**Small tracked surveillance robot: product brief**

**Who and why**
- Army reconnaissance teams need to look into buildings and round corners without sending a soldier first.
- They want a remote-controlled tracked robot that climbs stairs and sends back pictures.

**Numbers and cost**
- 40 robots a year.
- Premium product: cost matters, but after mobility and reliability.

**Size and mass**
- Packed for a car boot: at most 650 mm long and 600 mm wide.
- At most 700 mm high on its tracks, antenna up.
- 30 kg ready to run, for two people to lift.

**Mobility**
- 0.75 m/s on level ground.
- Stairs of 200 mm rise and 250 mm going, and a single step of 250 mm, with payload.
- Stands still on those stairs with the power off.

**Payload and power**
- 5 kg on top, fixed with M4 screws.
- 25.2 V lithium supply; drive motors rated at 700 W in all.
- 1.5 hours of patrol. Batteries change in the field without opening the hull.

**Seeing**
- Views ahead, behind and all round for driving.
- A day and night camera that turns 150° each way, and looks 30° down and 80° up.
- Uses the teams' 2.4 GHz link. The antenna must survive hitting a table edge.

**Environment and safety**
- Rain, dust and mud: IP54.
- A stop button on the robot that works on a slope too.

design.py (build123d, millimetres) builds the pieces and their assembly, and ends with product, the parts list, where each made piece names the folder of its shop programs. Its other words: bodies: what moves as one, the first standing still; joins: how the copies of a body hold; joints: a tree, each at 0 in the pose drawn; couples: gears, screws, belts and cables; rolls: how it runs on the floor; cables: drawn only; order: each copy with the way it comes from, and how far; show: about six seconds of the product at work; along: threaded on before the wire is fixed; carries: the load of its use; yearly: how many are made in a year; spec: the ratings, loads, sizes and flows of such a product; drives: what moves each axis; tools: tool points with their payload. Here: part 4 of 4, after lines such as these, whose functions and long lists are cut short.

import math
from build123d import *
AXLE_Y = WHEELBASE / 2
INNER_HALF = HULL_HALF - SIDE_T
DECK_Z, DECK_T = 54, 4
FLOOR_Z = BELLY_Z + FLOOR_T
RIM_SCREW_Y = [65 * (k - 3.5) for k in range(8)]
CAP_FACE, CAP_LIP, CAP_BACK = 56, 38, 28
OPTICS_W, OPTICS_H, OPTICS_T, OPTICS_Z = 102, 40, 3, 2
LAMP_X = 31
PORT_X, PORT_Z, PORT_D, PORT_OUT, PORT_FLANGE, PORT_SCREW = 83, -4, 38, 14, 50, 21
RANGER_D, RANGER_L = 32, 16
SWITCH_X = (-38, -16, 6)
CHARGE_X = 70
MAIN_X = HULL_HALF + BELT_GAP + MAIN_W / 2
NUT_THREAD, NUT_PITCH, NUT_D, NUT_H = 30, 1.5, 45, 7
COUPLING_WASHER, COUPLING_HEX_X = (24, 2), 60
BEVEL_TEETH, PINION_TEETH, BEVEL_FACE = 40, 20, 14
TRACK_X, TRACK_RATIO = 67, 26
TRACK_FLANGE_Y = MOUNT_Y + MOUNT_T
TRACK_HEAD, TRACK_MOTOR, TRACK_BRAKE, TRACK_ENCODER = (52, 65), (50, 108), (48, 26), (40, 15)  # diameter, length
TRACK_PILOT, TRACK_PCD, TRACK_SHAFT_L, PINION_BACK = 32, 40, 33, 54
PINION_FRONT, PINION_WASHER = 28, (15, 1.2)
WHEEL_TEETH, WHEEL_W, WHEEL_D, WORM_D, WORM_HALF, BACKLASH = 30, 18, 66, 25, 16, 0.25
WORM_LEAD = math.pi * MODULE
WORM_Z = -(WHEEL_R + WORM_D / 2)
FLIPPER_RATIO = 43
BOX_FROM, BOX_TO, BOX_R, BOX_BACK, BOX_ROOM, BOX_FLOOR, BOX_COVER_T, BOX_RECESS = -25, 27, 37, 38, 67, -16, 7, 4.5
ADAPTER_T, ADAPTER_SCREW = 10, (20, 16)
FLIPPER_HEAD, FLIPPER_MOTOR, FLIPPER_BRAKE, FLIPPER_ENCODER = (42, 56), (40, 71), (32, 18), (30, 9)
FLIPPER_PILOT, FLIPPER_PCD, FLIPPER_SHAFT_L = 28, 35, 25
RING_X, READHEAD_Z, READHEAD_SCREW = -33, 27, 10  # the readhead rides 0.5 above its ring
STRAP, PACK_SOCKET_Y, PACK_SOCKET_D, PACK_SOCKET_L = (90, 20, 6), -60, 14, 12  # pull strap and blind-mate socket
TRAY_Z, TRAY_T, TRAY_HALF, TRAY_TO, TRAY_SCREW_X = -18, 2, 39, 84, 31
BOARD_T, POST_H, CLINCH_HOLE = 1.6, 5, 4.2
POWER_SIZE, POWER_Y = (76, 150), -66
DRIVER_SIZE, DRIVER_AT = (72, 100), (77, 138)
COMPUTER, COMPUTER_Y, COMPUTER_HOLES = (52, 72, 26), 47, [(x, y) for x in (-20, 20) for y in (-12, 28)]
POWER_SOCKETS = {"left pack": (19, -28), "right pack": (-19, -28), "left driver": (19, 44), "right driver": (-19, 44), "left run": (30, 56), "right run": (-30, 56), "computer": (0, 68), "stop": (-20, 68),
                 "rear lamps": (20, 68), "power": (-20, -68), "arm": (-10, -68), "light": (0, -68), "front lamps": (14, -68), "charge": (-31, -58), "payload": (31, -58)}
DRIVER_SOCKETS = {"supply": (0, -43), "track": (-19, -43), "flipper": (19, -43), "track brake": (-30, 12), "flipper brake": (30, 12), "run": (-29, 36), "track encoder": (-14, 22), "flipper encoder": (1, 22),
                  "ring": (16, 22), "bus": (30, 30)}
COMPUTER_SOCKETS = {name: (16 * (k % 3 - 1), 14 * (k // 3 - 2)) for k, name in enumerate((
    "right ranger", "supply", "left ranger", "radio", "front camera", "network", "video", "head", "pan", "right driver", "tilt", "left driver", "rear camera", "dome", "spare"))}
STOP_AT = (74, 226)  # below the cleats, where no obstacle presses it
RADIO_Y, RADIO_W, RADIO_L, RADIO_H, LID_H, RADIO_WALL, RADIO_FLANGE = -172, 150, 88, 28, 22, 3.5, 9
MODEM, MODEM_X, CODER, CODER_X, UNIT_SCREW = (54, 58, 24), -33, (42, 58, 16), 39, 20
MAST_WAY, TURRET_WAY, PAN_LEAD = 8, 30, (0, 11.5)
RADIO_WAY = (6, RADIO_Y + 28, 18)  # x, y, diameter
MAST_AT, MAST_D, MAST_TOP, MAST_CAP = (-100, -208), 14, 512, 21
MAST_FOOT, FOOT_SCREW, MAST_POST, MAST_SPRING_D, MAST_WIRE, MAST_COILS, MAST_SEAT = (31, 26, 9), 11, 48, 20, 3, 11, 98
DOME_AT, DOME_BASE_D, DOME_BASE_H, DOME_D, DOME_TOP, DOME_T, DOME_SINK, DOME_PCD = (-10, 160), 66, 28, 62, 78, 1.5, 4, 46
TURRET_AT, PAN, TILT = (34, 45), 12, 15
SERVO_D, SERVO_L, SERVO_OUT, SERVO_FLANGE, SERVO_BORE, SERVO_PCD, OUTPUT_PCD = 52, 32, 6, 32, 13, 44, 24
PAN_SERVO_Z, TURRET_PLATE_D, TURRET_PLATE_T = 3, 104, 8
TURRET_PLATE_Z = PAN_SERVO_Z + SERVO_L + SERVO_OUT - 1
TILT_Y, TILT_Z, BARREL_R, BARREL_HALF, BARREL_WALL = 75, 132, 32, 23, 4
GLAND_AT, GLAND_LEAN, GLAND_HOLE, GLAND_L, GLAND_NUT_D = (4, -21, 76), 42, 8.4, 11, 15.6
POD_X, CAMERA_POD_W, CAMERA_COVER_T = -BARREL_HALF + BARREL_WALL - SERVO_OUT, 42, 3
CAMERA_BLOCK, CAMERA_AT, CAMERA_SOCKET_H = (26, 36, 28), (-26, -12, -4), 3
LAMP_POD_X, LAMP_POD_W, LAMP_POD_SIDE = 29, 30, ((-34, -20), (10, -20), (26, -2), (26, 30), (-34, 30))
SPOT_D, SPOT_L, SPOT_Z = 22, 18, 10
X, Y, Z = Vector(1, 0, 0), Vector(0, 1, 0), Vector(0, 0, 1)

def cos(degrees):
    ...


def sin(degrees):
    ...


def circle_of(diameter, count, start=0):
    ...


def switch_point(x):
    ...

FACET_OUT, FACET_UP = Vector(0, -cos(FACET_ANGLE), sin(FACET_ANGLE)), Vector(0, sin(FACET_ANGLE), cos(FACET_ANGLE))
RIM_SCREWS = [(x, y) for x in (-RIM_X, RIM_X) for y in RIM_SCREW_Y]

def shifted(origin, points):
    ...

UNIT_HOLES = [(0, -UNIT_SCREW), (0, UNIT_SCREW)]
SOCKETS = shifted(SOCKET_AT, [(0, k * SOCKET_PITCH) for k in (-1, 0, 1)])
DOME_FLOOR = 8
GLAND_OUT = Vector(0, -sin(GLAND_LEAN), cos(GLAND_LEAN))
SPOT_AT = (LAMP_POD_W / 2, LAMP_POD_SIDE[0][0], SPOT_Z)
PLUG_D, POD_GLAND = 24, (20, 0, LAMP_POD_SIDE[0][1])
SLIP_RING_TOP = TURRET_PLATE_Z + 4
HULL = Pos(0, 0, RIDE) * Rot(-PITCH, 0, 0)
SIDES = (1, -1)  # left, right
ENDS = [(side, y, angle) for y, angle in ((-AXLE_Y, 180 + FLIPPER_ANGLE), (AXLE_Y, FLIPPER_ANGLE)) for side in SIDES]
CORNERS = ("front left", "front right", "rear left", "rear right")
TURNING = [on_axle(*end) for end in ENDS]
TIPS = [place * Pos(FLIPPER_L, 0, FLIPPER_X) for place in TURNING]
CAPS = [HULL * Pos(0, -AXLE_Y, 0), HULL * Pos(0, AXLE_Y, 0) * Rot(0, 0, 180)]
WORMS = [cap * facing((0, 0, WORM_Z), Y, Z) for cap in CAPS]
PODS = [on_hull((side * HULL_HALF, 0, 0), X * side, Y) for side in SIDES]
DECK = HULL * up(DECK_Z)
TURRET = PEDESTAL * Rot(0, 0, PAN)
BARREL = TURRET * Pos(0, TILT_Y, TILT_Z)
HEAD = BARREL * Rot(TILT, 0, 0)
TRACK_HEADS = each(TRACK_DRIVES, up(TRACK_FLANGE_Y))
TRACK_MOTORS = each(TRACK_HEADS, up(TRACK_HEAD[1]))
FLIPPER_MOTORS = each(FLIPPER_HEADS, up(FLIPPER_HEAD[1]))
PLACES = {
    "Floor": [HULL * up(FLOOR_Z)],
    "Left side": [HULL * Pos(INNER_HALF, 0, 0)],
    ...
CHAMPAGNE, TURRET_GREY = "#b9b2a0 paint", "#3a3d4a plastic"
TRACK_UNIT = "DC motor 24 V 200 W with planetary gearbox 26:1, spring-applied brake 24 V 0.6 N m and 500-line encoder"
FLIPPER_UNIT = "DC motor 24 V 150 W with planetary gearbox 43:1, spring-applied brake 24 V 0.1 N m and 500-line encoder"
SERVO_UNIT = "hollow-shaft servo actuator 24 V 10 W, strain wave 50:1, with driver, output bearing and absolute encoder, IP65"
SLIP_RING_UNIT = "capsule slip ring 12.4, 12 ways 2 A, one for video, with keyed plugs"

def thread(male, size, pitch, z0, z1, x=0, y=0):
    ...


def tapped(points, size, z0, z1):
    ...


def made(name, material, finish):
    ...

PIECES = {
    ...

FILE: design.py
    "Inner nut": {"bought": "lock nut KM6, M30 x 1.5", "finish": "steel", "grams": 40, "material": "steel C45", "threads": [thread(False, NUT_THREAD, NUT_PITCH, 0, NUT_H)]},
    "Outer nut": {"bought": "lock nut KM6, M30 x 1.5", "finish": "steel", "grams": 40, "material": "steel C45", "threads": [thread(False, NUT_THREAD, NUT_PITCH, 0, NUT_H)]},
    "Pulley key": {"bought": "parallel key DIN 6885-3 10 x 6 x 45", "finish": "steel", "grams": 20, "material": "steel C45"},
    "Gear key": {"bought": "parallel key DIN 6885-3 10 x 6 x 18", "finish": "steel", "grams": 7.5, "material": "steel C45"},
    "Bevel gear": {"bought": "hardened bevel gear, module 2, 40 teeth, bore 35 and keyway 10 x 2.4 finished to order", "finish": "blackened steel", "grams": 315, "material": "case-hardening steel 16MnCr5"},
    **made("Main pulley", "aluminium 6061-T6", "aluminium"),
    **made("Flipper pulley", "PA6", "black plastic"),
    "Track gearhead": {"bought": TRACK_UNIT, "finish": "steel", "grams": 540, "threads": tapped(circle_of(TRACK_PCD, 4, 45), 5, 0, 10)},
    "Track gearhead output": {"bought": TRACK_UNIT, "finish": "steel", "grams": 80, "threads": tapped([(0, 0)], 5, -TRACK_SHAFT_L, 12 - TRACK_SHAFT_L)},
    "Track motor": {"bought": TRACK_UNIT, "finish": "black paint", "grams": 850},
    "Track rotor": {"bought": TRACK_UNIT, "finish": "copper", "grams": 250},
    "Track brake": {"bought": TRACK_UNIT, "finish": "zinc steel", "grams": 150},
    "Track encoder": {"bought": TRACK_UNIT, "finish": "black plastic", "grams": 20},
    **made("Pinion sleeve", "aluminium 7075-T6", "aluminium"),
    "Needle bearing": {"bought": "drawn cup needle bearing HK 2010, 20 x 26 x 10", "finish": "steel", "grams": 12},
    "Track gearhead screw": {"bought": "ISO4762 M5x20"},
    "Pinion key": {"bought": "parallel key DIN 6885 4 x 4 x 16", "finish": "steel", "grams": 2, "material": "steel C45"},
    "Bevel pinion": {"bought": "hardened bevel pinion, module 2, 20 teeth, bore 12 with keyway, hub ground to 20", "finish": "blackened steel", "grams": 97, "material": "case-hardening steel 16MnCr5"},
    "Pinion screw": {"bought": "button head screw M5 x 16 with captive washer 15 x 1.2", "finish": "blackened steel", "grams": 4.5, "threads": [thread(True, 5, 0.8, 0, PINION_WASHER[1] - 16)]},
    **made("Worm housing", "aluminium 6061-T6", "aluminium"),
    "Worm box screw": {"bought": "ISO10642 M5x14"},
    "Stay screw": {"bought": "ISO4762 M4x16"},
    **made("Worm cover", "aluminium 6061-T6", "aluminium"),
    "Worm cover screw": {"bought": "ISO4762 M4x14"},
    "Worm": {"bought": "case-hardened and ground worm shaft, module 2, one start, pitch diameter 25, ends finished to order", "finish": "steel", "grams": 175, "material": "case-hardening steel 16MnCr5"},
    "Worm front bearing inner ring": {"bought": "angular contact ball bearing 7001 AC, 12 x 28 x 8", "finish": "steel", "grams": 8},
    "Worm front bearing outer ring": {"bought": "angular contact ball bearing 7001 AC, 12 x 28 x 8", "finish": "steel", "grams": 13},
    "Worm rear bearing inner ring": {"bought": "angular contact ball bearing 71804 AC, 20 x 32 x 7, sealed", "finish": "steel", "grams": 7},
    "Worm rear bearing outer ring": {"bought": "angular contact ball bearing 71804 AC, 20 x 32 x 7, sealed", "finish": "steel", "grams": 11},
    "Worm end cap": {"bought": "sealing end cap VK 20 x 4 NBR", "finish": "black rubber", "grams": 2, "material": "rubber NBR"},
    "Worm wheel": {"bought": "throated worm wheel, CuSn12Ni, module 2, 30 teeth, for centres of 42.5, bore finished to order", "finish": "bronze", "grams": 225, "material": "phosphor bronze"},
    **made("Clutch hub", "alloy steel 42CrMo4", "steel"),
    "Hub bearing inner ring": {"bought": "ball bearing 6805-2RS, 25 x 37 x 7", "finish": "steel", "grams": 8},
    "Hub bearing outer ring": {"bought": "ball bearing 6805-2RS, 25 x 37 x 7", "finish": "steel", "grams": 14},
    **made("Pressure plate", "alloy steel 42CrMo4", "steel"),
    "Disc spring": {"bought": "disc spring 60 x 30.5 x 2.5, 4.3 high, 8.3 kN", "finish": "blackened steel", "grams": 41, "material": "spring steel"},
    "Clutch nut": {"bought": "lock nut KM6, M30 x 1.5", "finish": "steel", "grams": 40, "material": "steel C45", "threads": [thread(False, NUT_THREAD, NUT_PITCH, 0, NUT_H)]},
    "Encoder ring": {"bought": "magnetic ring for absolute encoder, 25 x 39 x 6", "finish": "dark grey plastic", "grams": 22},
    "Readhead": {"bought": "readhead for absolute magnetic ring encoder, 5 V", "finish": "black plastic", "grams": 6},
    "Readhead screw": {"bought": "ISO4762 M3x12"},
    **made("Motor flange", "aluminium 6061-T6", "aluminium"),
    "Flange dowel": {"bought": "ISO2338 3x10"},
    "Flange screw": {"bought": "ISO4762 M4x16"},
    "Flipper gearhead screw": {"bought": "ISO10642 M4x16"},
    "Flipper gearhead": {"bought": FLIPPER_UNIT, "finish": "steel", "grams": 390, "threads": tapped(circle_of(FLIPPER_PCD, 4, 45), 4, 0, 10)},
    "Flipper gearhead output": {"bought": FLIPPER_UNIT, "finish": "steel", "grams": 70},
    "Worm key": {"bought": "parallel key DIN 6885 4 x 4 x 12", "finish": "steel", "grams": 1.4, "material": "steel C45"},
    "Flipper motor": {"bought": FLIPPER_UNIT, "finish": "black paint", "grams": 370},
    "Flipper rotor": {"bought": FLIPPER_UNIT, "finish": "copper", "grams": 110},
    "Flipper brake": {"bought": FLIPPER_UNIT, "finish": "zinc steel", "grams": 50},
    "Flipper encoder": {"bought": FLIPPER_UNIT, "finish": "black plastic", "grams": 20},
    **made("Motor cradle", "aluminium 6061-T6", "aluminium"),
    "Cradle screw": {"bought": "ISO10642 M3x8"},
    **made("Flipper shaft", "aluminium 7075-T6", "dark grey aluminium"),
    "Collar": {"bought": "clamp collar 20 x 40 x 14, aluminium, with its screw", "finish": "aluminium", "grams": 38, "material": "aluminium 6061-T6"},
    **made("Rear flipper shaft", "aluminium 7075-T6", "dark grey aluminium"),
    **made("Coupling stub", "aluminium 7075-T6", "dark grey aluminium"),
    **made("Coupling disc", "alloy steel 42CrMo4", "steel"),
    **made("Coupling hub", "aluminium 7075-T6", "dark grey aluminium"),
    "Coupling screw": {"bought": "button head screw M8 x 16 with captive washer 24 x 2", "finish": "blackened steel", "grams": 15, "threads": [thread(True, 8, 1.25, 0, COUPLING_WASHER[1] - 16)]},
    "Hub seal": {"bought": "radial shaft seal 28 x 35 x 4 NBR", "finish": "black rubber", "grams": 2.5, "material": "rubber NBR"},
    **made("Flipper arm", "aluminium 7075-T6", CHAMPAGNE),
    "Arm washer": {"bought": "wide washer ISO 7093 M10, stainless", "finish": "stainless steel", "grams": 12, "material": "stainless steel 304"},
    "Arm screw": {"bought": "ISO7380 M10x20"},
    **made("Jack post", "aluminium 6061-T6", CHAMPAGNE),
    "Jack post screw": {"bought": "ISO10642 M6x20"},
    "Fork jack bolt": {"bought": "ISO4017 M8x50"},
    "Fork jack nut": {"bought": "ISO4035 M8"},
    **made("Tip fork", "aluminium 6061-T6", CHAMPAGNE),
    "Clamp screw": {"bought": "button head screw M5 x 16 with captive washer 10 x 1", "finish": "blackened steel", "grams": 3.4, "threads": [thread(True, 5, 0.8, 0, -15)]},
    **made("Tip plate", "aluminium 6061-T6", CHAMPAGNE),
    "Tip plate screw": {"bought": "ISO10642 M4x12"},
    **made("Idler axle", "aluminium 7075-T6", "dark grey aluminium"),
    "Idler screw": {"bought": "ISO10642 M5x16"},
    "Idler bearing inner ring": {"bought": "ball bearing 6901-2RS, 12 x 24 x 6", "finish": "steel", "grams": 4},
    "Idler bearing outer ring": {"bought": "ball bearing 6901-2RS, 12 x 24 x 6", "finish": "steel", "grams": 7},
    **made("Tip idler", "acetal (POM)", "black plastic"),
    **made("Flipper belt", "rubber NR", "black rubber"),
    "Flipper belt cord": {"bought": "endless woven aramid band 840 x 52 x 0.6", "finish": "black rubber", "grams": 29, "flexible": True},
    **made("Deck gasket", "rubber NBR", "black rubber"),
    **made("Deck", "aluminium 6061-T6", CHAMPAGNE),
    "Deck screw": {"bought": "ISO7380 M3x10"},
    "Blanking screw": {"bought": "ISO4026 M4x4", "finish": "blackened steel"},
    **made("Radio box", "aluminium 6061-T6", CHAMPAGNE),
    "Radio box screw": {"bought": "ISO7380 M3x6"},
    **made("Lid gasket", "rubber NBR", "black rubber"),
    **made("Radio lid", "aluminium 6061-T6", CHAMPAGNE),
    "Lid screw": {"bought": "ISO4762 M3x25"},
    "Radio modem": {"bought": "radio modem 2.4 GHz 0.5 W, 12 V 6 W, Ethernet, coaxial socket", "finish": "aluminium", "grams": 90, "threads": tapped(UNIT_HOLES, 3, 0, 7)},
    "Video encoder": {"bought": "video encoder, 4 channels, 12 V 3 W", "finish": "black paint", "grams": 45, "threads": tapped(UNIT_HOLES, 3, 0, 7)},
    "Unit screw": {"bought": "ISO7380 M3x10"},
    "Mast spring": {"bought": "antenna spring base, close-wound stainless spring 20 x 33 of 3 mm wire on a hollow aluminium post, M12 socket, foot 31 x 26 with two M4", "finish": "stainless steel", "grams": 78,
                    "threads": [thread(False, 12, 1.75, MAST_SEAT, MAST_SEAT - 14), *tapped([(-FOOT_SCREW, 0), (FOOT_SCREW, 0)], 4, 0, 7)]},
    "Foot screw": {"bought": "ISO7380 M4x10"},
    "Mast grommet": {"bought": "rubber sleeve grommet 2.5 x 8", "finish": "black rubber", "grams": 1, "material": "rubber EPDM"},
    "Antenna": {"bought": "collinear antenna 2.4 GHz in a glass-fibre tube, M12 stud with coaxial lead", "finish": "black plastic", "grams": 95, "threads": [thread(True, 12, 1.75, 0, -12)]},
    **made("Mast cap", "aluminium 6061-T6", "aluminium"),
    **made("Socket plate", "aluminium 6061-T6", "dark grey paint"),
    "Socket plate screw": {"bought": "ISO7380 M3x8"},
    **made("Dome base", "aluminium 6061-T6", "#2a35c8 paint"),
    "Dome camera": {"bought": "all-round mirror camera 5 V 1.5 W, M16 x 1", "finish": "chrome", "grams": 45, "threads": [thread(True, 16, 1, 0, -DOME_FLOOR)]},
    **made("Dome", "PC", "clear"),
    "Turret grommet": {"bought": "slit rubber grommet 30 with bores of 6.7 and 3", "finish": "black rubber", "grams": 5, "material": "rubber EPDM"},
    **made("Pedestal", "aluminium 6061-T6", "#3a3d4a paint"),
    "Pedestal screw": {"bought": "ISO7380 M4x8"},
    "Servo case": {"bought": SERVO_UNIT, "finish": "black paint", "grams": 170, "threads": tapped(circle_of(SERVO_PCD, 4, 45), 3, 0, -8) + tapped(circle_of(SERVO_PCD, 4, 45), 3, -SERVO_L, 8 - SERVO_L)},
    "Servo output": {"bought": SERVO_UNIT, "finish": "steel", "grams": 60, "threads": tapped(circle_of(OUTPUT_PCD, 4, 45), 3, SERVO_OUT, SERVO_OUT - 8)},
    "Servo screw": {"bought": "ISO10642 M3x10"},
    **made("Turret plate", "aluminium 6061-T6", "aluminium"),
    "Turret plate screw": {"bought": "ISO4762 M3x10"},
    "V-ring": {"bought": "V-ring seal V-80A NBR", "finish": "black rubber", "grams": 9, "material": "rubber NBR"},
    "Slip ring case": {"bought": SLIP_RING_UNIT, "finish": "black plastic", "grams": 8},
    "Slip ring rotor": {"bought": SLIP_RING_UNIT, "finish": "black plastic", "grams": 5},
    **made("Turret shell", "PA12", TURRET_GREY),
    "Skirt screw": {"bought": "ISO10642 M3x10"},
    "Cable gland": {"bought": "cable gland M8 x 1, nickel-plated brass", "finish": "chrome", "grams": 7, "threads": [thread(True, 8, 1, 0, -9)]},
    "Gland washer": {"bought": "small washer ISO 7092 M8, stainless", "finish": "stainless steel", "grams": 1.5, "material": "stainless steel 304"},
    "Gland nut": {"bought": "ISO4035 M8x1"},
    **made("Barrel gasket", "foam", "black foam"),
    **made("Barrel cover", "PA12", TURRET_GREY),
    "Spindle seal": {"bought": "radial shaft seal 12 x 18 x 3 NBR", "finish": "black rubber", "grams": 0.8, "material": "rubber NBR"},
    "Barrel screw": {"bought": "TAPPING 2.2x9.5"},
    **made("Camera pod", "PA12", TURRET_GREY),
    **made("Tilt spindle", "aluminium 6061-T6", "aluminium"),
    "Spindle screw": {"bought": "ISO4762 M3x12"},
    "Head camera": {"bought": "day and night zoom camera block 12 V 2 W", "finish": "black plastic", "grams": 45, "threads": tapped([(0, -9), (0, 9)], 3, -CAMERA_BLOCK[2] / 2, 6 - CAMERA_BLOCK[2] / 2)},
    "Camera screw": {"bought": "ISO4762 M3x12"},
    "Window": {"bought": "glass window 24 x 2", "finish": "clear", "grams": 2, "material": "glass"},
    **made("Camera gasket", "foam", "black foam"),
    **made("Camera cover", "PA12", TURRET_GREY),
    "Camera cover screw": {"bought": "TAPPING 2.9x9.5"},
    **made("Lamp pod", "PA12", TURRET_GREY),
    "Spindle nut": {"bought": "ISO4035 M10x1"},
    "Spot lamp": {"bought": "infrared LED spot 12 V 1 W, IP67", "finish": "black plastic", "grams": 18},
    "Blanking plug": {"bought": "rubber blanking plug 24", "finish": "black rubber", "grams": 2, "material": "rubber EPDM"},
    "Worm shim": {"bought": "laminated shim ring 27 x 31.8 x 1.5, stainless, peels in layers of 0.05", "finish": "stainless steel", "grams": 1.8, "material": "stainless steel 304"},
}


def copies(*names):
    return [f"{name}-{k + 1}" for name in names for k in range(len(PLACES[name]))]


def share(k, parts, *names):
    """The k-th of so many equal shares of each piece's copies."""
    return [copy for name in names for n, copy in enumerate(copies(name)) if n * parts // len(PLACES[name]) == k]


def rings(name):
    return name + " inner ring", name + " outer ring"


def point(frame, *at):
    return list((frame * Pos(*at)).position)


def way(frame, direction):
    return list((frame * Pos(direction)).position - frame.position)


def pairs(first, second, kind):
    """Each copy of first is joined to the copy of second whose share it is."""
    return [[copy, holder, kind] for k, holder in enumerate(copies(second)) for copy in share(k, len(PLACES[second]), first)]


WHEEL_PIECES = ("Hollow shaft", "Axle bearing inner ring", "Long spacer", "Bush", "Inner nut", "Outer nut", "Pulley key", "Main pulley", "Flipper pulley")
FLIPPER_PIECES = ("Hub seal", "Flipper arm", "Arm washer", "Arm screw", "Jack post", "Jack post screw", "Fork jack bolt", "Fork jack nut", "Tip fork", "Clamp screw",
                  "Tip plate", "Tip plate screw", "Idler axle", "Idler screw", "Idler bearing inner ring", "Flipper belt", "Flipper belt cord", "Worm wheel", "Clutch hub", "Hub bearing inner ring",
                  "Pressure plate", "Disc spring", "Clutch nut", "Encoder ring")
SHAFT_PIECES = (("Flipper shaft", "Collar"), ("Rear flipper shaft", "Coupling stub", "Coupling disc", "Coupling hub", "Coupling screw"))
SIDE_NAMES, END_NAMES = ("left", "right"), ("front", "rear")
WHEELS = ("left tracks", "right tracks", "rear left wheel", "rear right wheel")

BODIES = {"hull": ["Floor-1"]}
JOINTS, COUPLES, DRIVES = [], [], []


def hinge(name, on, pieces, frame, at=(0, 0, 0), axis=Z, **more):
    BODIES[name] = pieces
    JOINTS.append({"name": name, "type": "hinge", "on": on, "moves": name, "at": point(frame, *at), "axis": way(frame, axis), **more})


for k, end in enumerate(END_NAMES):
    hinge(f"{end} flippers", "hull", copies(*SHAFT_PIECES[k]) + share(k, 2, *FLIPPER_PIECES), HULL, (0, ENDS[2 * k][1], 0), X)
    hinge(f"{end} worm", "hull", share(k, 2, "Worm", "Worm front bearing inner ring", "Worm rear bearing inner ring", "Flipper gearhead output", "Worm key"), WORMS[k])
    hinge(f"{end} flipper rotor", "hull", share(k, 2, "Flipper rotor"), FLIPPER_MOTORS[k])
    COUPLES += [{"follows": f"{end} worm", "drive": f"{end} flippers", "ratio": WHEEL_TEETH * (2 * k - 1), "between": share(k, 2, "Worm", "Worm wheel")},
                {"follows": f"{end} flipper rotor", "drive": f"{end} worm", "ratio": FLIPPER_RATIO, "between": share(k, 2, "Flipper rotor", "Flipper gearhead output"), "unit": True}]
    DRIVES.append({"joint": f"{end} flippers", "by": share(k, 2, "Flipper motor", "Flipper rotor"), "rated": 60, "peak": 80, "speed": 32, "brake": True})

for k, (side, y, angle) in enumerate(ENDS):
    inboard = share(k, 2, "Bevel gear", "Gear key") if k < 2 else [f"Short spacer-{k + 3}"]
    hinge(WHEELS[k], "hull", share(k, 4, *WHEEL_PIECES) + [f"Short spacer-{k + 1}"] + inboard, HULL, (side * MAIN_X, y, 0), X)
    hinge(f"{CORNERS[k]} idler", f"{END_NAMES[k // 2]} flippers", share(k, 4, "Tip idler", "Idler bearing outer ring"), TIPS[k], axis=Z * side)
for k, side in enumerate(SIDE_NAMES):
    hinge(f"{side} pinion", "hull", share(k, 2, "Bevel pinion", "Pinion key", "Pinion screw", "Track gearhead output"), TRACK_HEADS[k])
    hinge(f"{side} track rotor", "hull", share(k, 2, "Track rotor"), TRACK_MOTORS[k])
    COUPLES += [{"follows": f"{side} pinion", "drive": WHEELS[k], "ratio": -SIDES[k] * BEVEL_TEETH / PINION_TEETH, "between": share(k, 2, "Bevel pinion", "Bevel gear")},
                {"follows": f"{side} track rotor", "drive": f"{side} pinion", "ratio": TRACK_RATIO, "between": share(k, 2, "Track rotor", "Track gearhead output"), "unit": True},
                {"follows": WHEELS[k + 2], "drive": WHEELS[k], "between": [f"Main pulley-{k + 3}", f"Main pulley-{k + 1}"], "belt": f"Main belt-{k + 1}"}]
    DRIVES.append({"joint": WHEELS[k], "by": share(k, 2, "Track motor", "Track rotor"), "rated": 16, "peak": 32, "speed": 655, "brake": True})
COUPLES += [{"follows": f"{CORNERS[k]} idler", "drive": WHEELS[k], "between": share(k, 4, "Tip idler", "Flipper pulley"), "belt": f"Flipper belt-{k + 1}"} for k in range(4)]
hinge("pan", "hull", ["Servo output-1", "Servo case-2", "Cable gland-1", "Gland washer-1", "Gland nut-1", *share(1, 2, "Servo screw"), *copies("Turret plate", "Turret plate screw", "Slip ring case", "Turret shell", "Skirt screw",
      "Barrel gasket", "Barrel cover", "Spindle seal", "Barrel screw")], TURRET, (0, 0, TURRET_PLATE_Z), range=[-170 - PAN, 170 - PAN])
hinge("tilt", "pan", ["Servo output-2", "Cable gland-2", "Gland washer-2", "Gland nut-2", *copies("Camera pod", "Tilt spindle", "Spindle screw", "Head camera", "Camera screw", "Window", "Camera gasket", "Camera cover", "Camera cover screw",
      "Lamp pod", "Spindle nut", "Spot lamp", "Blanking plug")], BARREL, axis=X, range=[-90 - TILT, 35 - TILT])
DRIVES += [{"joint": joint, "by": share(k, 2, "Servo case", "Servo output"), "rated": 2, "peak": 4.5, "speed": 90} for k, joint in enumerate(("pan", "tilt"))]

JOINS = [
    *[[dowel_copy, cap, "press"] for k, cap in enumerate(("Nose-1", "Tail-1")) for dowel_copy in share(k, 2, "Cap dowel")],
    *pairs("Flange dowel", "Worm housing", "press"),
    *pairs("Axle bearing outer ring", "Bearing carrier", "press"),
    *[[f"Axle bearing inner ring-{2 * k + 2}", f"Hollow shaft-{k + 1}", "press"] for k in range(4)],
    *pairs("Pod dowel", "Battery pod", "press"),
    *pairs("Needle bearing", "Pinion sleeve", "press"),
    *pairs("Hub seal", "Flipper arm", "press"),
    *pairs("Heat pad", "Floor", "glue"),
    *pairs("Shaft seal", "Bearing carrier", "press"),
    *pairs("Bush", "Hollow shaft", "press"),
    *pairs("Worm front bearing outer ring", "Worm housing", "press"),
    *pairs("Worm rear bearing outer ring", "Worm housing", "press"),
    *pairs("Worm front bearing inner ring", "Worm", "press"),
    *pairs("Worm rear bearing inner ring", "Worm", "press"),
    *pairs("Worm end cap", "Worm housing", "press"),
    *[[f"Hub bearing outer ring-{2 * k + n + 1}", f"{holder}-{k + 1}", "press"] for k in range(2) for n, holder in enumerate(("Worm housing", "Worm cover"))],
    *pairs("Hub bearing inner ring", "Clutch hub", "press"),
    *pairs("Idler bearing outer ring", "Tip idler", "press"),
    *pairs("Idler bearing inner ring", "Idler axle", "press"),
    *pairs("Encoder ring", "Clutch hub", "glue"),
    *pairs("Collar", "Flipper shaft", "clamp"),
    *pairs("Ultrasonic ranger", "Port bezel", "glue"),
    *pairs("Battery pad", "Pod cover", "glue"),
    *pairs("Door gasket", "Pod cover", "glue"),
    *pairs("Main belt", "Main belt cord", "overmould"),
    *pairs("Flipper belt", "Flipper belt cord", "overmould"),
    *pairs("Clinch nut", "Tray", "press"),
    ["Mast grommet-1", "Deck-1", "press"], ["Turret grommet-1", "Deck-1", "press"], ["V-ring-1", "Pedestal-1", "press"], ["Spindle seal-1", "Barrel cover-1", "press"], ["Slip ring case-1", "Turret plate-1", "glue"],
    ["Mast cap-1", "Antenna-1", "glue"], ["Dome-1", "Dome base-1", "glue"], ["Window-1", "Camera pod-1", "glue"], ["Spot lamp-1", "Lamp pod-1", "glue"], ["Blanking plug-1", "Lamp pod-1", "press"],
]


# ---------------------------------------------------------------- order of assembly
def put(names, frame=HULL, direction=Z, travel=40, **more):
    return {"put": [names] if isinstance(names, str) else names, "from": way(frame, direction), "travel": travel, **more}


def own(names, travel=30, direction=Z):
    """Each copy comes in along its own axis; those that come the same way share a step."""
    steps = {}
    for copy in [names] if isinstance(names, str) else names:
        name, number = copy.rsplit("-", 1)
        step = put([], PLACES[name][int(number) - 1], direction, travel)
        steps.setdefault(tuple(round(v, 4) + 0 for v in step["from"]), step)["put"].append(copy)
    return list(steps.values())


def lowered(name, *moves):
    """Comes down through the open deck, and then makes these moves backward."""
    return {"put": [name], "path": [*moves, way(HULL, Z * 125)]}


def first(*names):
    return {"put": list(names)}


def group(name, *steps):
    return {"group": name, "steps": list(steps)}


def cap_steps(k):
    fittings = [*own(copies("Port bezel"), 60, -Z), *own(copies("Port screw")), *own(copies("Ultrasonic ranger")), *own(copies("Push switch"))] if k == 0 else own("Charging socket-1")
    name = ("nose", "tail")[k]
    return [group(name, first(("Nose-1", "Tail-1")[k]), *own(share(k, 2, "Cap dowel")), *own(share(k, 2, "Optics plate")), *own(share(k, 2, "Optics screw", "Drive camera", "Lamp")), *fittings),
            put("@" + name, HULL, -X, 280)]


def side_steps(k):
    """A side plate gets its pod on the bench."""
    side = SIDE_NAMES[k]
    pod = group(f"{side} pod", first(f"Battery pod-{k + 1}"), *own(share(k, 2, "Pod dowel"), 12, -Z), *own(share(k, 2, "Belt guide")), *own(share(k, 2, "Guide screw")), *own(f"Axle jack bolt-{k + 1}", 55),
                *own(f"Axle jack nut-{k + 1}", 45))
    return [group(f"{side} wall", first(f"{side.capitalize()} side-1"), *own(f"Battery socket-{k + 1}"), pod, put(f"@{side} pod", PODS[k], Z, 20), *own(share(k, 2, "Pod screw"))),
            put(f"@{side} wall", PODS[k], Z, 40), *own(RIM_FLOOR_SCREWS[1 - k])]


def door_steps(k):
    name = f"{SIDE_NAMES[k]} door"
    return [group(name, first(f"Pod cover-{k + 1}"), *own(share(k, 2, "Battery pad", "Door gasket"), 15, -Z)), put("@" + name, PODS[k])]


def axle_steps(k):
    """A front axle end gets its gear inside the hull; a rear one comes whole, with its flipper shaft and half of the coupling."""
    frame, name = TURNING[k], f"{CORNERS[k]} axle end"
    inner, outer = ([f"{ring_name}-{2 * k + n}" for ring_name in rings("Axle bearing")] for n in (1, 2))
    bench = [first(f"Bearing carrier-{k + 1}"), put(outer, frame, Z, 25), put(f"Shaft seal-{k + 1}", frame, Z, 15), put(f"Hollow shaft-{k + 1}", frame, Z, 115),
             put(f"Long spacer-{k + 1}", frame, -Z, 95), put(inner, frame, -Z, 65), put(f"Short spacer-{k + 1}", frame, -Z, 55), *own(share(k, 4, "Bush"))]
    if k < 2:
        inboard = [lowered(f"Gear key-{k + 1}", way(frame, X * 4), way(frame, Z * -40)), lowered(f"Bevel gear-{k + 1}", way(frame, Z * -36), way(HULL, Y * 20)), lowered(f"Inner nut-{k + 1}", way(frame, Z * -14))]
    else:
        bench += [put(f"Short spacer-{k + 3}", frame, -Z, 36), put(f"Inner nut-{k + 1}", frame, -Z, 14), put(f"Rear flipper shaft-{k - 1}", frame, Z, 195), put(f"Coupling hub-{k - 1}", frame, -Z, 15), *own(f"Coupling screw-{k - 1}")]
        inboard = []
    return [group(name, *bench), put("@" + name, frame, Z, 85), *own(share(k, 4, "Carrier screw")), *inboard]


def worm_steps(k):
    def mine(*names):
        return share(k, 2, *names)

    cap, end = CAPS[k], END_NAMES[k]
    left, right = ([f"{ring_name}-{2 * k + n}" for ring_name in rings("Hub bearing")] for n in (1, 2))
    clutch = group(f"{end} clutch", first(*mine("Clutch hub")), *[put(copy, cap, X, 50) for copy in mine("Worm wheel", "Pressure plate", "Disc spring", "Clutch nut")])
    worm = group(f"{end} worm shaft", first(*mine("Worm")), put(mine(*rings("Worm rear bearing")), cap, Y, 12))
    couplings = [*own(copies("Coupling stub"), 36), *own(copies("Coupling disc"), 10)] if k else []
    motor = group(f"{end} flipper motor", first(*mine("Flipper gearhead", "Flipper gearhead output", "Flipper motor", "Flipper rotor", "Flipper brake", "Flipper encoder")), put(mine("Motor flange"), cap, -Y, 30),
                  *own(mine("Flipper gearhead screw")), *own(mine("Worm key"), 10, X))
    return [group(f"{end} flipper drive", first(*mine("Worm housing")), put(mine(*rings("Worm front bearing")), cap, Y, 75), put(left, cap, X, 55), clutch, put(f"@{end} clutch", cap, X, 65),
                  group(f"{end} worm cover", first(*mine("Worm cover")), put(right, cap, -X, 12)), put(f"@{end} worm cover", cap, X, 15), *own(mine("Worm cover screw")),
                  worm, put(f"@{end} worm shaft", cap, Y, 75, lead=WORM_LEAD, at=point(WORMS[k], 0, 0, 0)), *own(mine("Worm end cap", "Worm shim"), 10), *own(mine("Flange dowel")),
                  motor, put(f"@{end} flipper motor", cap, Y, 25), *own(mine("Flange screw")), put(mine("Encoder ring"), cap, -X, 12), *own(mine("Readhead")), *own(mine("Readhead screw")), *couplings),
            lowered(f"@{end} flipper drive", way(cap, Y * 12)), *own(mine("Worm box screw")), *own(mine("Stay screw"), 18)]


def track_drive_steps(k):
    def mine(*names):
        return share(k, 2, *names)

    name = f"{SIDE_NAMES[k]} track drive"
    return [group(name, first(*mine("Track gearhead", "Track gearhead output", "Track motor", "Track rotor", "Track brake", "Track encoder")), put(mine("Motor mount"), HULL, -Y, 40),
                  *own(mine("Pinion key"), 10, X), group(f"{name} sleeve", first(*mine("Pinion sleeve")), *own(mine("Needle bearing"), 12)), put(f"@{name} sleeve", HULL, -Y, 35),
                  *own(mine("Track gearhead screw")), put(mine("Bevel pinion"), HULL, -Y, 25), *own(mine("Pinion screw"))),
            lowered("@" + name, way(HULL, Y * 20)), *own(mine("Mount screw", "Mount foot screw"))]


def belt_steps(name, k):
    """A belt comes from its mould endless, on its cord."""
    label = f"{name.lower()} {k + 1}"
    return [group(label, first(f"{name} cord-{k + 1}"), {"put": [f"{name}-{k + 1}"], "in_place": "poured"}), {"put": ["@" + label], "in_place": "wound"}]


def flipper_steps(k):
    def mine(*names):
        return share(k, 4, *names)

    frame, corner = TURNING[k], CORNERS[k]
    inner, outer = ([f"{ring_name}-{2 * k + n}" for ring_name in rings("Idler bearing")] for n in (1, 2))
    idler = group(f"{corner} idler", first(*mine("Tip idler")), put(inner, frame, -Z, 10), put(mine("Idler axle"), frame, Z, 45), put(outer, frame, Z, 10))
    jack = group(f"{corner} jack", first(*mine("Fork jack bolt")), put(mine("Fork jack nut"), frame, X, 35))
    fork = group(f"{corner} fork", first(*mine("Tip fork")), jack, put(f"@{corner} jack", frame, -X, 32), idler, put(f"@{corner} idler", frame, -Z, 45), put(mine("Tip plate"), frame, -Z, 15),
                 *own(mine("Tip plate screw", "Idler screw")))
    shaft = [put(f"Collar-{k + 1}", HULL, Z, 80), put(f"Flipper shaft-{k + 1}", frame, Z, 255)] if k < 2 else []
    return [put(mine("Pulley key"), frame, X, 10), put(mine("Main pulley"), frame, Z, 125), put(mine("Flipper pulley"), frame, Z, 60), put(mine("Outer nut"), frame, Z, 30), *shaft,
            group(f"{corner} flipper", first(*mine("Flipper arm")), put(mine("Hub seal", "Jack post"), frame, -Z, 15), *own(mine("Jack post screw")), fork, put(f"@{corner} fork", frame, -Z, 30),
                  *own(mine("Clamp screw"))),
            put(f"@{corner} flipper", frame, Z, 65), *own(mine("Arm washer")), *own(mine("Arm screw")), *belt_steps("Flipper belt", k)]


def in_turn(*names, travel=40):
    return [step for name in names for step in own(copies(name), travel)]


TURRET_STEPS = [
    group("pedestal", first("Pedestal-1"), put(share(0, 2, "Servo case", "Servo output")), *own(share(0, 2, "Servo screw"))), put("@pedestal"),
    *in_turn("Pedestal screw", "V-ring", "Turret plate", "Turret plate screw"), put(["Turret grommet-1", "Mast grommet-1"], HULL, -Z), put(copies("Slip ring case", "Slip ring rotor"), travel=60),
    group("turret", first("Turret shell-1"), *own("Cable gland-1"), *own("Gland washer-1", 80), *own("Gland nut-1", 80), put(share(1, 2, "Servo case", "Servo output"), BARREL, X, 55), *own(share(1, 2, "Servo screw")),
          group("barrel cover", first("Barrel cover-1"), *own("Spindle seal-1", 10, -Z)), *own("Barrel gasket-1"), put("@barrel cover", BARREL, X, 15), *in_turn("Barrel screw"),
          put("Camera pod-1", HEAD, -X, 20), put("Tilt spindle-1", HEAD, -X, 115), *in_turn("Spindle screw", travel=50), put("Head camera-1", HEAD, -X, 40), *in_turn("Camera screw", "Window", travel=16),
          put("Camera gasket-1", HEAD, -X, 10), put("Camera cover-1", HEAD, -X, 10), *in_turn("Camera cover screw"), put("Lamp pod-1", HEAD, X, 15), *in_turn("Spindle nut"), *own("Cable gland-2", 12),
          *[{"put": [copy], "path": [way(HEAD, Z * 15), way(HEAD, X * 30)]} for copy in ("Gland washer-2", "Gland nut-2")], *in_turn("Spot lamp", "Blanking plug", travel=30)),
    put("@turret"), *in_turn("Skirt screw"),
]
RIM_FLOOR_SCREWS = [copies("Floor screw")[k * len(RIM_SCREW_Y):(k + 1) * len(RIM_SCREW_Y)] for k in range(2)]
ORDER = [
    first("Floor-1"), put(copies("Motor cradle", "Heat pad")), *in_turn("Cradle screw"), *side_steps(0), *cap_steps(0), *cap_steps(1), *side_steps(1),
    *in_turn("Cap screw"), *own(copies("Floor screw")[len(RIM_SCREWS):]), put(copies("Saddle"), travel=125), *in_turn("Saddle screw"),
    *own(copies("Board post")[:8], 125), *[lowered(copy, way(HULL, Z * 4), way(HULL, X * -8 * side)) for side, copy in zip(SIDES, copies("Driver board"))], *own(copies("Board screw")[:8], 125),
    *axle_steps(0), *axle_steps(1), *worm_steps(0), *worm_steps(1), *axle_steps(2), *axle_steps(3), *track_drive_steps(0), *track_drive_steps(1),
    group("tray", first("Tray-1"), *in_turn("Clinch nut", "Computer", "Computer screw")), put("@tray", travel=80), *in_turn("Tray screw", travel=80),
    *own(copies("Board post")[8:], 80), *in_turn("Power board", travel=80), *own(copies("Board screw")[8:], 80),
    *[step for k in range(4) for step in flipper_steps(k)[:2]], *belt_steps("Main belt", 0), *belt_steps("Main belt", 1), *[step for k in range(4) for step in flipper_steps(k)[2:]],
    put("Deck gasket-1"),
    group("deck", first("Deck-1"), *in_turn("Blanking screw", "Mast spring", "Dome base", "Foot screw"),
          *in_turn("Radio modem", "Video encoder", "Unit screw", "Radio box", "Radio box screw", "Lid gasket", "Radio lid", "Lid screw", "Antenna", "Mast cap", "Socket plate", "Socket plate screw", "Capped socket", "Stop button"),
          *in_turn("Dome camera", "Dome", travel=70), *TURRET_STEPS),
    put("@deck"), *in_turn("Deck screw"), *in_turn("Battery", travel=70), *door_steps(0), *door_steps(1), *in_turn("Pod cover screw"),
]

PLUG_H = 9  # from a board to where a lead leaves its plug
LOW, MIDDLE, HIGH = 31, 37, 43  # lanes under the deck


def run(size, corners, frame=HULL, body="hull"):
    """Points along straight legs, with bends of a good three diameters' radius."""
    corners, radius = [Vector(c) for c in corners], 3.15 * size
    legs = [(b - a).normalized() for a, b in zip(corners, corners[1:])]
    spots = [(corners[0], legs[0])]
    for corner, before, after in zip(corners[1:], legs, legs[1:]):
        half = before.get_angle(after) / 2
        reach, inward = radius * sin(half) / cos(half), (after - before).normalized()
        spots += [(corner - before * reach, before), (corner + inward * radius * (1 / cos(half) - 1), (before + after).normalized()), (corner + after * reach, after)]
    return [[body, point(frame, *at), way(frame, direction)] for at, direction in spots + [(corners[-1], legs[-1])]]


def cable(size, *runs, finish="black rubber"):
    return {"d": size, "finish": finish, "through": [spot for spots in runs for spot in spots]}


def lead(size, *corners, finish="black rubber"):
    return cable(size, run(size, corners), finish=finish)


def down_to(socket, lane):
    return (socket[0], socket[1], lane), socket


def up_from(socket, lane):
    return down_to(socket, lane)[::-1]


def power(name, beside=0):
    return POWER_SOCKETS[name][0] + beside, POWER_Y + POWER_SOCKETS[name][1], TRAY_Z + TRAY_T + POST_H + BOARD_T + PLUG_H


def driver(side, name):
    return side * DRIVER_AT[0] + DRIVER_SOCKETS[name][0], DRIVER_AT[1] + DRIVER_SOCKETS[name][1], FLOOR_Z + POST_H + BOARD_T + PLUG_H


def computer(name):
    return COMPUTER_SOCKETS[name][0], COMPUTER_Y + COMPUTER_SOCKETS[name][1], TRAY_Z + TRAY_T + COMPUTER[2] + 6


def behind_optics(end, x, lane_x):
    """From a camera or lamp in nose (end = -1) or tail, up over the worm box."""
    back = AXLE_Y + CAP_FACE - 10
    return (x, end * back, OPTICS_Z + 6), (lane_x, end * (back - 6), 26), (lane_x, end * (AXLE_Y + 21), HIGH), (lane_x, end * (AXLE_Y - 30), HIGH)


def side_leads(side, name):
    x, red = side * TRACK_X, "red rubber"
    motor_back = TRACK_FLANGE_Y - AXLE_Y + TRACK_HEAD[1] + TRACK_MOTOR[1]
    ranger_back = -AXLE_Y - CAP_FACE - PORT_OUT + RANGER_L
    return [
        lead(5.5, (side * (INNER_HALF - 2), PACK_SOCKET_Y, 0), (side * 97.5, PACK_SOCKET_Y, 0), (side * 97.5, PACK_SOCKET_Y, HIGH), *down_to(power(f"{name} pack"), HIGH), finish=red),
        lead(5, *up_from(power(f"{name} driver"), MIDDLE), (side * 44, 10, MIDDLE), (side * 44, 60, MIDDLE), *down_to(driver(side, "supply"), MIDDLE), finish=red),
        lead(4.5, *up_from((x, motor_back - 8, TRACK_MOTOR[0] / 2), HIGH), *down_to(driver(side, "track"), HIGH), finish=red),
        lead(2.5, *up_from((x + 6, motor_back + 13, TRACK_BRAKE[0] / 2 - 1), LOW), *down_to(driver(side, "track brake"), LOW)),
        lead(2.5, *up_from(power(f"{name} run"), LOW), (side * 34, 90, LOW), *down_to(driver(side, "run"), LOW)),
        lead(3, (x, motor_back + TRACK_BRAKE[1] + TRACK_ENCODER[1], 0), (x, 120, 0), *down_to(driver(side, "track encoder"), 0)),
        lead(3, *up_from(computer(f"{name} driver"), LOW), (side * 40, 120, LOW), *down_to(driver(side, "bus"), LOW)),
        lead(2, (side * PORT_X, ranger_back, PORT_Z), (side * PORT_X, ranger_back + 10, PORT_Z), (side * 50, ranger_back + 10, PORT_Z), (side * 44, -AXLE_Y - 20, LOW), (side * 44, -150, LOW),
             (side * 36, -10, LOW), *down_to(computer(f"{name} ranger"), LOW)),
        lead(2, *behind_optics(-1, side * LAMP_X, side * (LAMP_X - 4 * (side < 0))), *down_to(power("front lamps", side * 1.2), HIGH)),
        lead(2, *behind_optics(1, side * LAMP_X, side * (LAMP_X - 4 * (side > 0))), (8 + side * 1.2, 100, HIGH), (8 + side * 1.2, 20, HIGH), *down_to(power("rear lamps", side * 1.2), HIGH)),
    ]


def switch_lead(x, name):
    back = Vector(switch_point(x)) - Y * AXLE_Y - FACET_OUT * 17
    return lead(2.5, back, back - FACET_OUT * 5.5, (x, back.Y + 22, HIGH), (x, -170, HIGH), *down_to(power(name), HIGH))


def through_radio_way(x, y):
    return (RADIO_WAY[0] + x, RADIO_WAY[1] + y, MIDDLE), (RADIO_WAY[0] + x, RADIO_WAY[1] + y, RADIO_LANE)


def to_slip_ring(x, name):
    return lead(3, *up_from(computer(name), MIDDLE), *down_to((TURRET_AT[0] + x, TURRET_AT[1], DECK_Z - DECK_T - 1.5), MIDDLE))


def from_slip_ring(x, *corners):
    return run(3, [(x, 0, SLIP_RING_TOP + 2), *corners], TURRET, "pan")


RADIO_LANE, UNIT_TOP = DECK_Z + RADIO_H + LID_H - 7, DECK_Z + 6
FLIPPER_BACK = AXLE_Y - BOX_BACK - ADAPTER_T - FLIPPER_HEAD[1] - FLIPPER_MOTOR[1]
BRAKE_MIDDLE, ENCODER_FRONT = FLIPPER_BACK - FLIPPER_BRAKE[1] / 2, FLIPPER_BACK - FLIPPER_BRAKE[1]
GLAND_TIP = Vector(GLAND_AT) + GLAND_OUT * GLAND_L
POD_GLAND_X, CAMERA_SIDE = LAMP_POD_X + POD_GLAND[0], POD_X + CAMERA_AT[0] + CAMERA_BLOCK[0] / 2 + CAMERA_SOCKET_H
CABLES = [
    *side_leads(1, "left"), *side_leads(-1, "right"),
    # the front flippers hang on the left driver, the rear ones on the right
    lead(4.5, (FLIPPER_MOTOR[0] / 2, -FLIPPER_BACK - 7, WORM_Z), (92, -FLIPPER_BACK - 7, WORM_Z), (92, 55, WORM_Z), (100, 55, -5), *down_to(driver(1, "flipper"), -5), finish="red rubber"),
    lead(4.5, (-FLIPPER_MOTOR[0] / 2, FLIPPER_BACK + 7, WORM_Z), (-104, FLIPPER_BACK + 7, WORM_Z), (-104, FLIPPER_BACK + 7, -8), (-104, 82, -8), *down_to(driver(-1, "flipper"), -8), finish="red rubber"),
    lead(3, (FLIPPER_ENCODER[0] / 2, 4 - ENCODER_FRONT, WORM_Z), (80, 4 - ENCODER_FRONT, WORM_Z), (80, 50, WORM_Z), (86.5, 80, -24), (86.5, 120, -24), *down_to(driver(1, "flipper encoder"), -24)),
    lead(2.5, (FLIPPER_BRAKE[0] / 2, -BRAKE_MIDDLE, WORM_Z), (86, -BRAKE_MIDDLE, WORM_Z), (86, 50, WORM_Z), (90, 75, -18), (86.5, 120, -18), *down_to(driver(1, "flipper brake"), -18)),
    lead(2.5, (-FLIPPER_BRAKE[0] / 2, BRAKE_MIDDLE, WORM_Z), (-34, BRAKE_MIDDLE, WORM_Z), (-34, 45, -28), (-34, 110, -28), *down_to(driver(-1, "flipper brake"), -28)),
    lead(3, (-8, ENCODER_FRONT - FLIPPER_ENCODER[1], WORM_Z), (-8, -2, WORM_Z), (-56, -2, -35.5), (-60, 60, -35), (-67, 85, -24), (-67, 110, -24), *down_to(driver(-1, "flipper encoder"), -24)),
    lead(2.5, (BOX_FROM - 4, 14 - AXLE_Y, READHEAD_Z), (BOX_FROM - 4, -160, READHEAD_Z), (108, -160, MIDDLE), (108, 130, MIDDLE), *down_to(driver(1, "ring"), MIDDLE)),
    lead(2.5, (4 - BOX_FROM, AXLE_Y - 14, READHEAD_Z), (4 - BOX_FROM, 150, READHEAD_Z - 4), *down_to(driver(-1, "ring"), READHEAD_Z - 4)),
    # switches, stop button and sockets
    *[switch_lead(x, name) for x, name in zip(SWITCH_X, ("power", "arm", "light"))],
    lead(2.5, (STOP_AT[0], STOP_AT[1] - 8, MIDDLE + 3), (STOP_AT[0], 150, MIDDLE + 3), (-36, 100, HIGH + 4), *down_to(power("stop"), HIGH + 4)),
    lead(3, (-CHARGE_X, AXLE_Y + CAP_FACE - 8, 0), (-CHARGE_X, AXLE_Y + 37, 0), (-CHARGE_X, AXLE_Y + 37, 26), (-CHARGE_X, AXLE_Y + 16, HIGH + 4), (-CHARGE_X - 8, -80, HIGH + 4), *down_to(power("charge"), HIGH + 4)),
    lead(2.5, *up_from(power("computer"), LOW), *down_to(computer("supply"), LOW)),
    *[lead(2.5, (x + 3 * k - 3, y, DECK_Z - DECK_T), (x + 3 * k - 3, y, LOW + 3), (x + 3 * k - 3, -140 + 6 * k, LOW + 3), *down_to(socket, LOW + 3))
      for k, ((x, y), socket) in enumerate(zip(SOCKETS, (power("payload"), computer("network"), computer("spare"))))],
    # cameras, radio and mast
    lead(2, *behind_optics(-1, 0, -5), (-5, -150, HIGH + 4), (-8, 10, HIGH + 4), *down_to(computer("front camera"), HIGH + 4)),
    lead(2, *behind_optics(1, 0, 0), *down_to(computer("rear camera"), HIGH)),
    lead(3, (*DOME_AT, DECK_Z), (*DOME_AT, MIDDLE), *down_to(computer("dome"), MIDDLE)),
    lead(3, *up_from(computer("radio"), MIDDLE), *through_radio_way(-4, 2), *down_to((MODEM_X, RADIO_Y, UNIT_TOP + MODEM[2]), RADIO_LANE)),
    lead(3, *up_from(computer("video"), MIDDLE), (-8, 0, MIDDLE), *through_radio_way(4, 2), *down_to((CODER_X, RADIO_Y, UNIT_TOP + CODER[2]), RADIO_LANE)),
    lead(2.5, (*MAST_AT, DECK_Z + MAST_SEAT - 12), (*MAST_AT, MIDDLE), (MAST_AT[0], -165, MIDDLE), *through_radio_way(0, -4), *down_to((MODEM_X, RADIO_Y - 20, UNIT_TOP + MODEM[2]), RADIO_LANE)),
    # turret
    lead(3, *[(*shifted(TURRET_AT, [PAN_LEAD])[0], z) for z in (DECK_Z + PAN_SERVO_Z, MIDDLE + 1.5)], *down_to(computer("pan"), MIDDLE + 1.5)),
    to_slip_ring(-1.6, "tilt"), to_slip_ring(1.6, "head"),
    cable(3, from_slip_ring(-2, (-2, 0, 56), (0, 54, 95), (0, TILT_Y - SERVO_D / 4, TILT_Z - SERVO_D / 2 * cos(30)))),
    cable(3, from_slip_ring(2, Vector(GLAND_AT) - GLAND_OUT * 28, GLAND_TIP + GLAND_OUT * 14, (50, -25, 92), (72, 30, 76)),
          run(3, [(POD_GLAND_X, 0, POD_GLAND[2] - GLAND_L), (POD_GLAND_X, 0, -0.8), (CAMERA_SIDE, 0, -0.8)], HEAD, "tilt")),
    cable(1.5, run(1.5, [(LAMP_POD_X + SPOT_AT[0], SPOT_AT[1] + SPOT_L, SPOT_Z), (LAMP_POD_X + SPOT_AT[0], 12, SPOT_Z), (POD_GLAND_X + 4, 12, 1.5), (POD_GLAND_X + 4, 0, 1.5), (CAMERA_SIDE, 0, 1.5)], HEAD, "tilt")),
]

product = {
    "name": "Four-flipper reconnaissance robot",
    "yearly": 40,
    "pieces": PIECES,
    "bodies": BODIES,
    "joins": JOINS,
    "joints": JOINTS,
    "couples": COUPLES,
    "drives": DRIVES,
    "tools": [{"on": "Deck-1", "at": point(DECK, -77, 80, 0), "payload_kg": 5}],
    "rolls": {"along": [0, -1, 0], "wheels": [[wheel, f"Main pulley-{k + 1}"] for k, wheel in enumerate(WHEELS)]},
    # Rails. Left and right drive, 21 to 29.4 V, 27 A at most each: one pack, its own 30 A fuse and its own 30 A relay feed the driver of that side. The charging socket feeds both packs through a 3 A fuse and a diode each.
    #   Common, from both packs through diodes. Switched, 3 A fuse: through the power switch to both converters, the four lamps (0.2 A, dimmed by the computer) and, behind a resettable 1 A fuse, the payload socket.
    #   Run, 3 A fuse, 2 A: from common through the arming switch, the stop button and a transistor that the computer holds on. It alone feeds all four brakes, the drivers' gate and logic supplies, the relays' coils
    #   and the servos, so a stop sets the brakes and turns the bridges off even if a relay sticks; the motors cannot feed it. It precharges the drivers, and the relays close 0.2 s later.
    #   12 V, 2 A: converter on the power board, for computer, radio modem, video encoder, head camera and spot lamp (20 W in all).
    #   5 V, 2 A: converter on the power board, through the computer to the drive cameras, dome camera and rangers. Each driver board makes 12 V for its gates and 5 V for logic and encoders.
    # Left driver: left track motor, its brake (0.3 A) and encoder; front flipper motor, its brake (0.1 A), encoder and ring encoder. Comparators chop the bridges at 21 A and 6 A. Right driver: the same for right track and rear flippers.
    # Computer: an RS-485 lead to each driver; pan and tilt servos (run rail, which it also senses, and RS-485); the light switch, cameras, rangers, radio, video encoder and two of the deck sockets.
    # Tilt servo and head camera are reached through the slip ring, and unplug from it inside the turret. Leads pass glands and spindle with their crimped contacts, and get their plug housings after.
    # The red leads are twisted ETFE pairs, 2.5 mm2 from packs and relays, 1.5 mm2 to the motors. The leads to the deck have spare length, tied back; drawn taut
    "cables": CABLES,
    "order": ORDER,
    "show": [
        {"light": True, "move": {"roll": 360, "pan": 75, "tilt": -35}, "seconds": 2},
        {"move": {"front flippers": -70, "rear flippers": 65, "pan": -100, "tilt": 10}, "seconds": 2},
        {"move": {"front flippers": 0, "rear flippers": -20, "pan": 0, "tilt": 0}, "seconds": 2},
    ],
    "spec": {"grams": 30000, "size": [962, 535, 684], "volts": 25.2, "watts": 700, "run_hours": 1.5},
    "carries": [{"on": ["Deck-1"], "newtons": 50}],
}
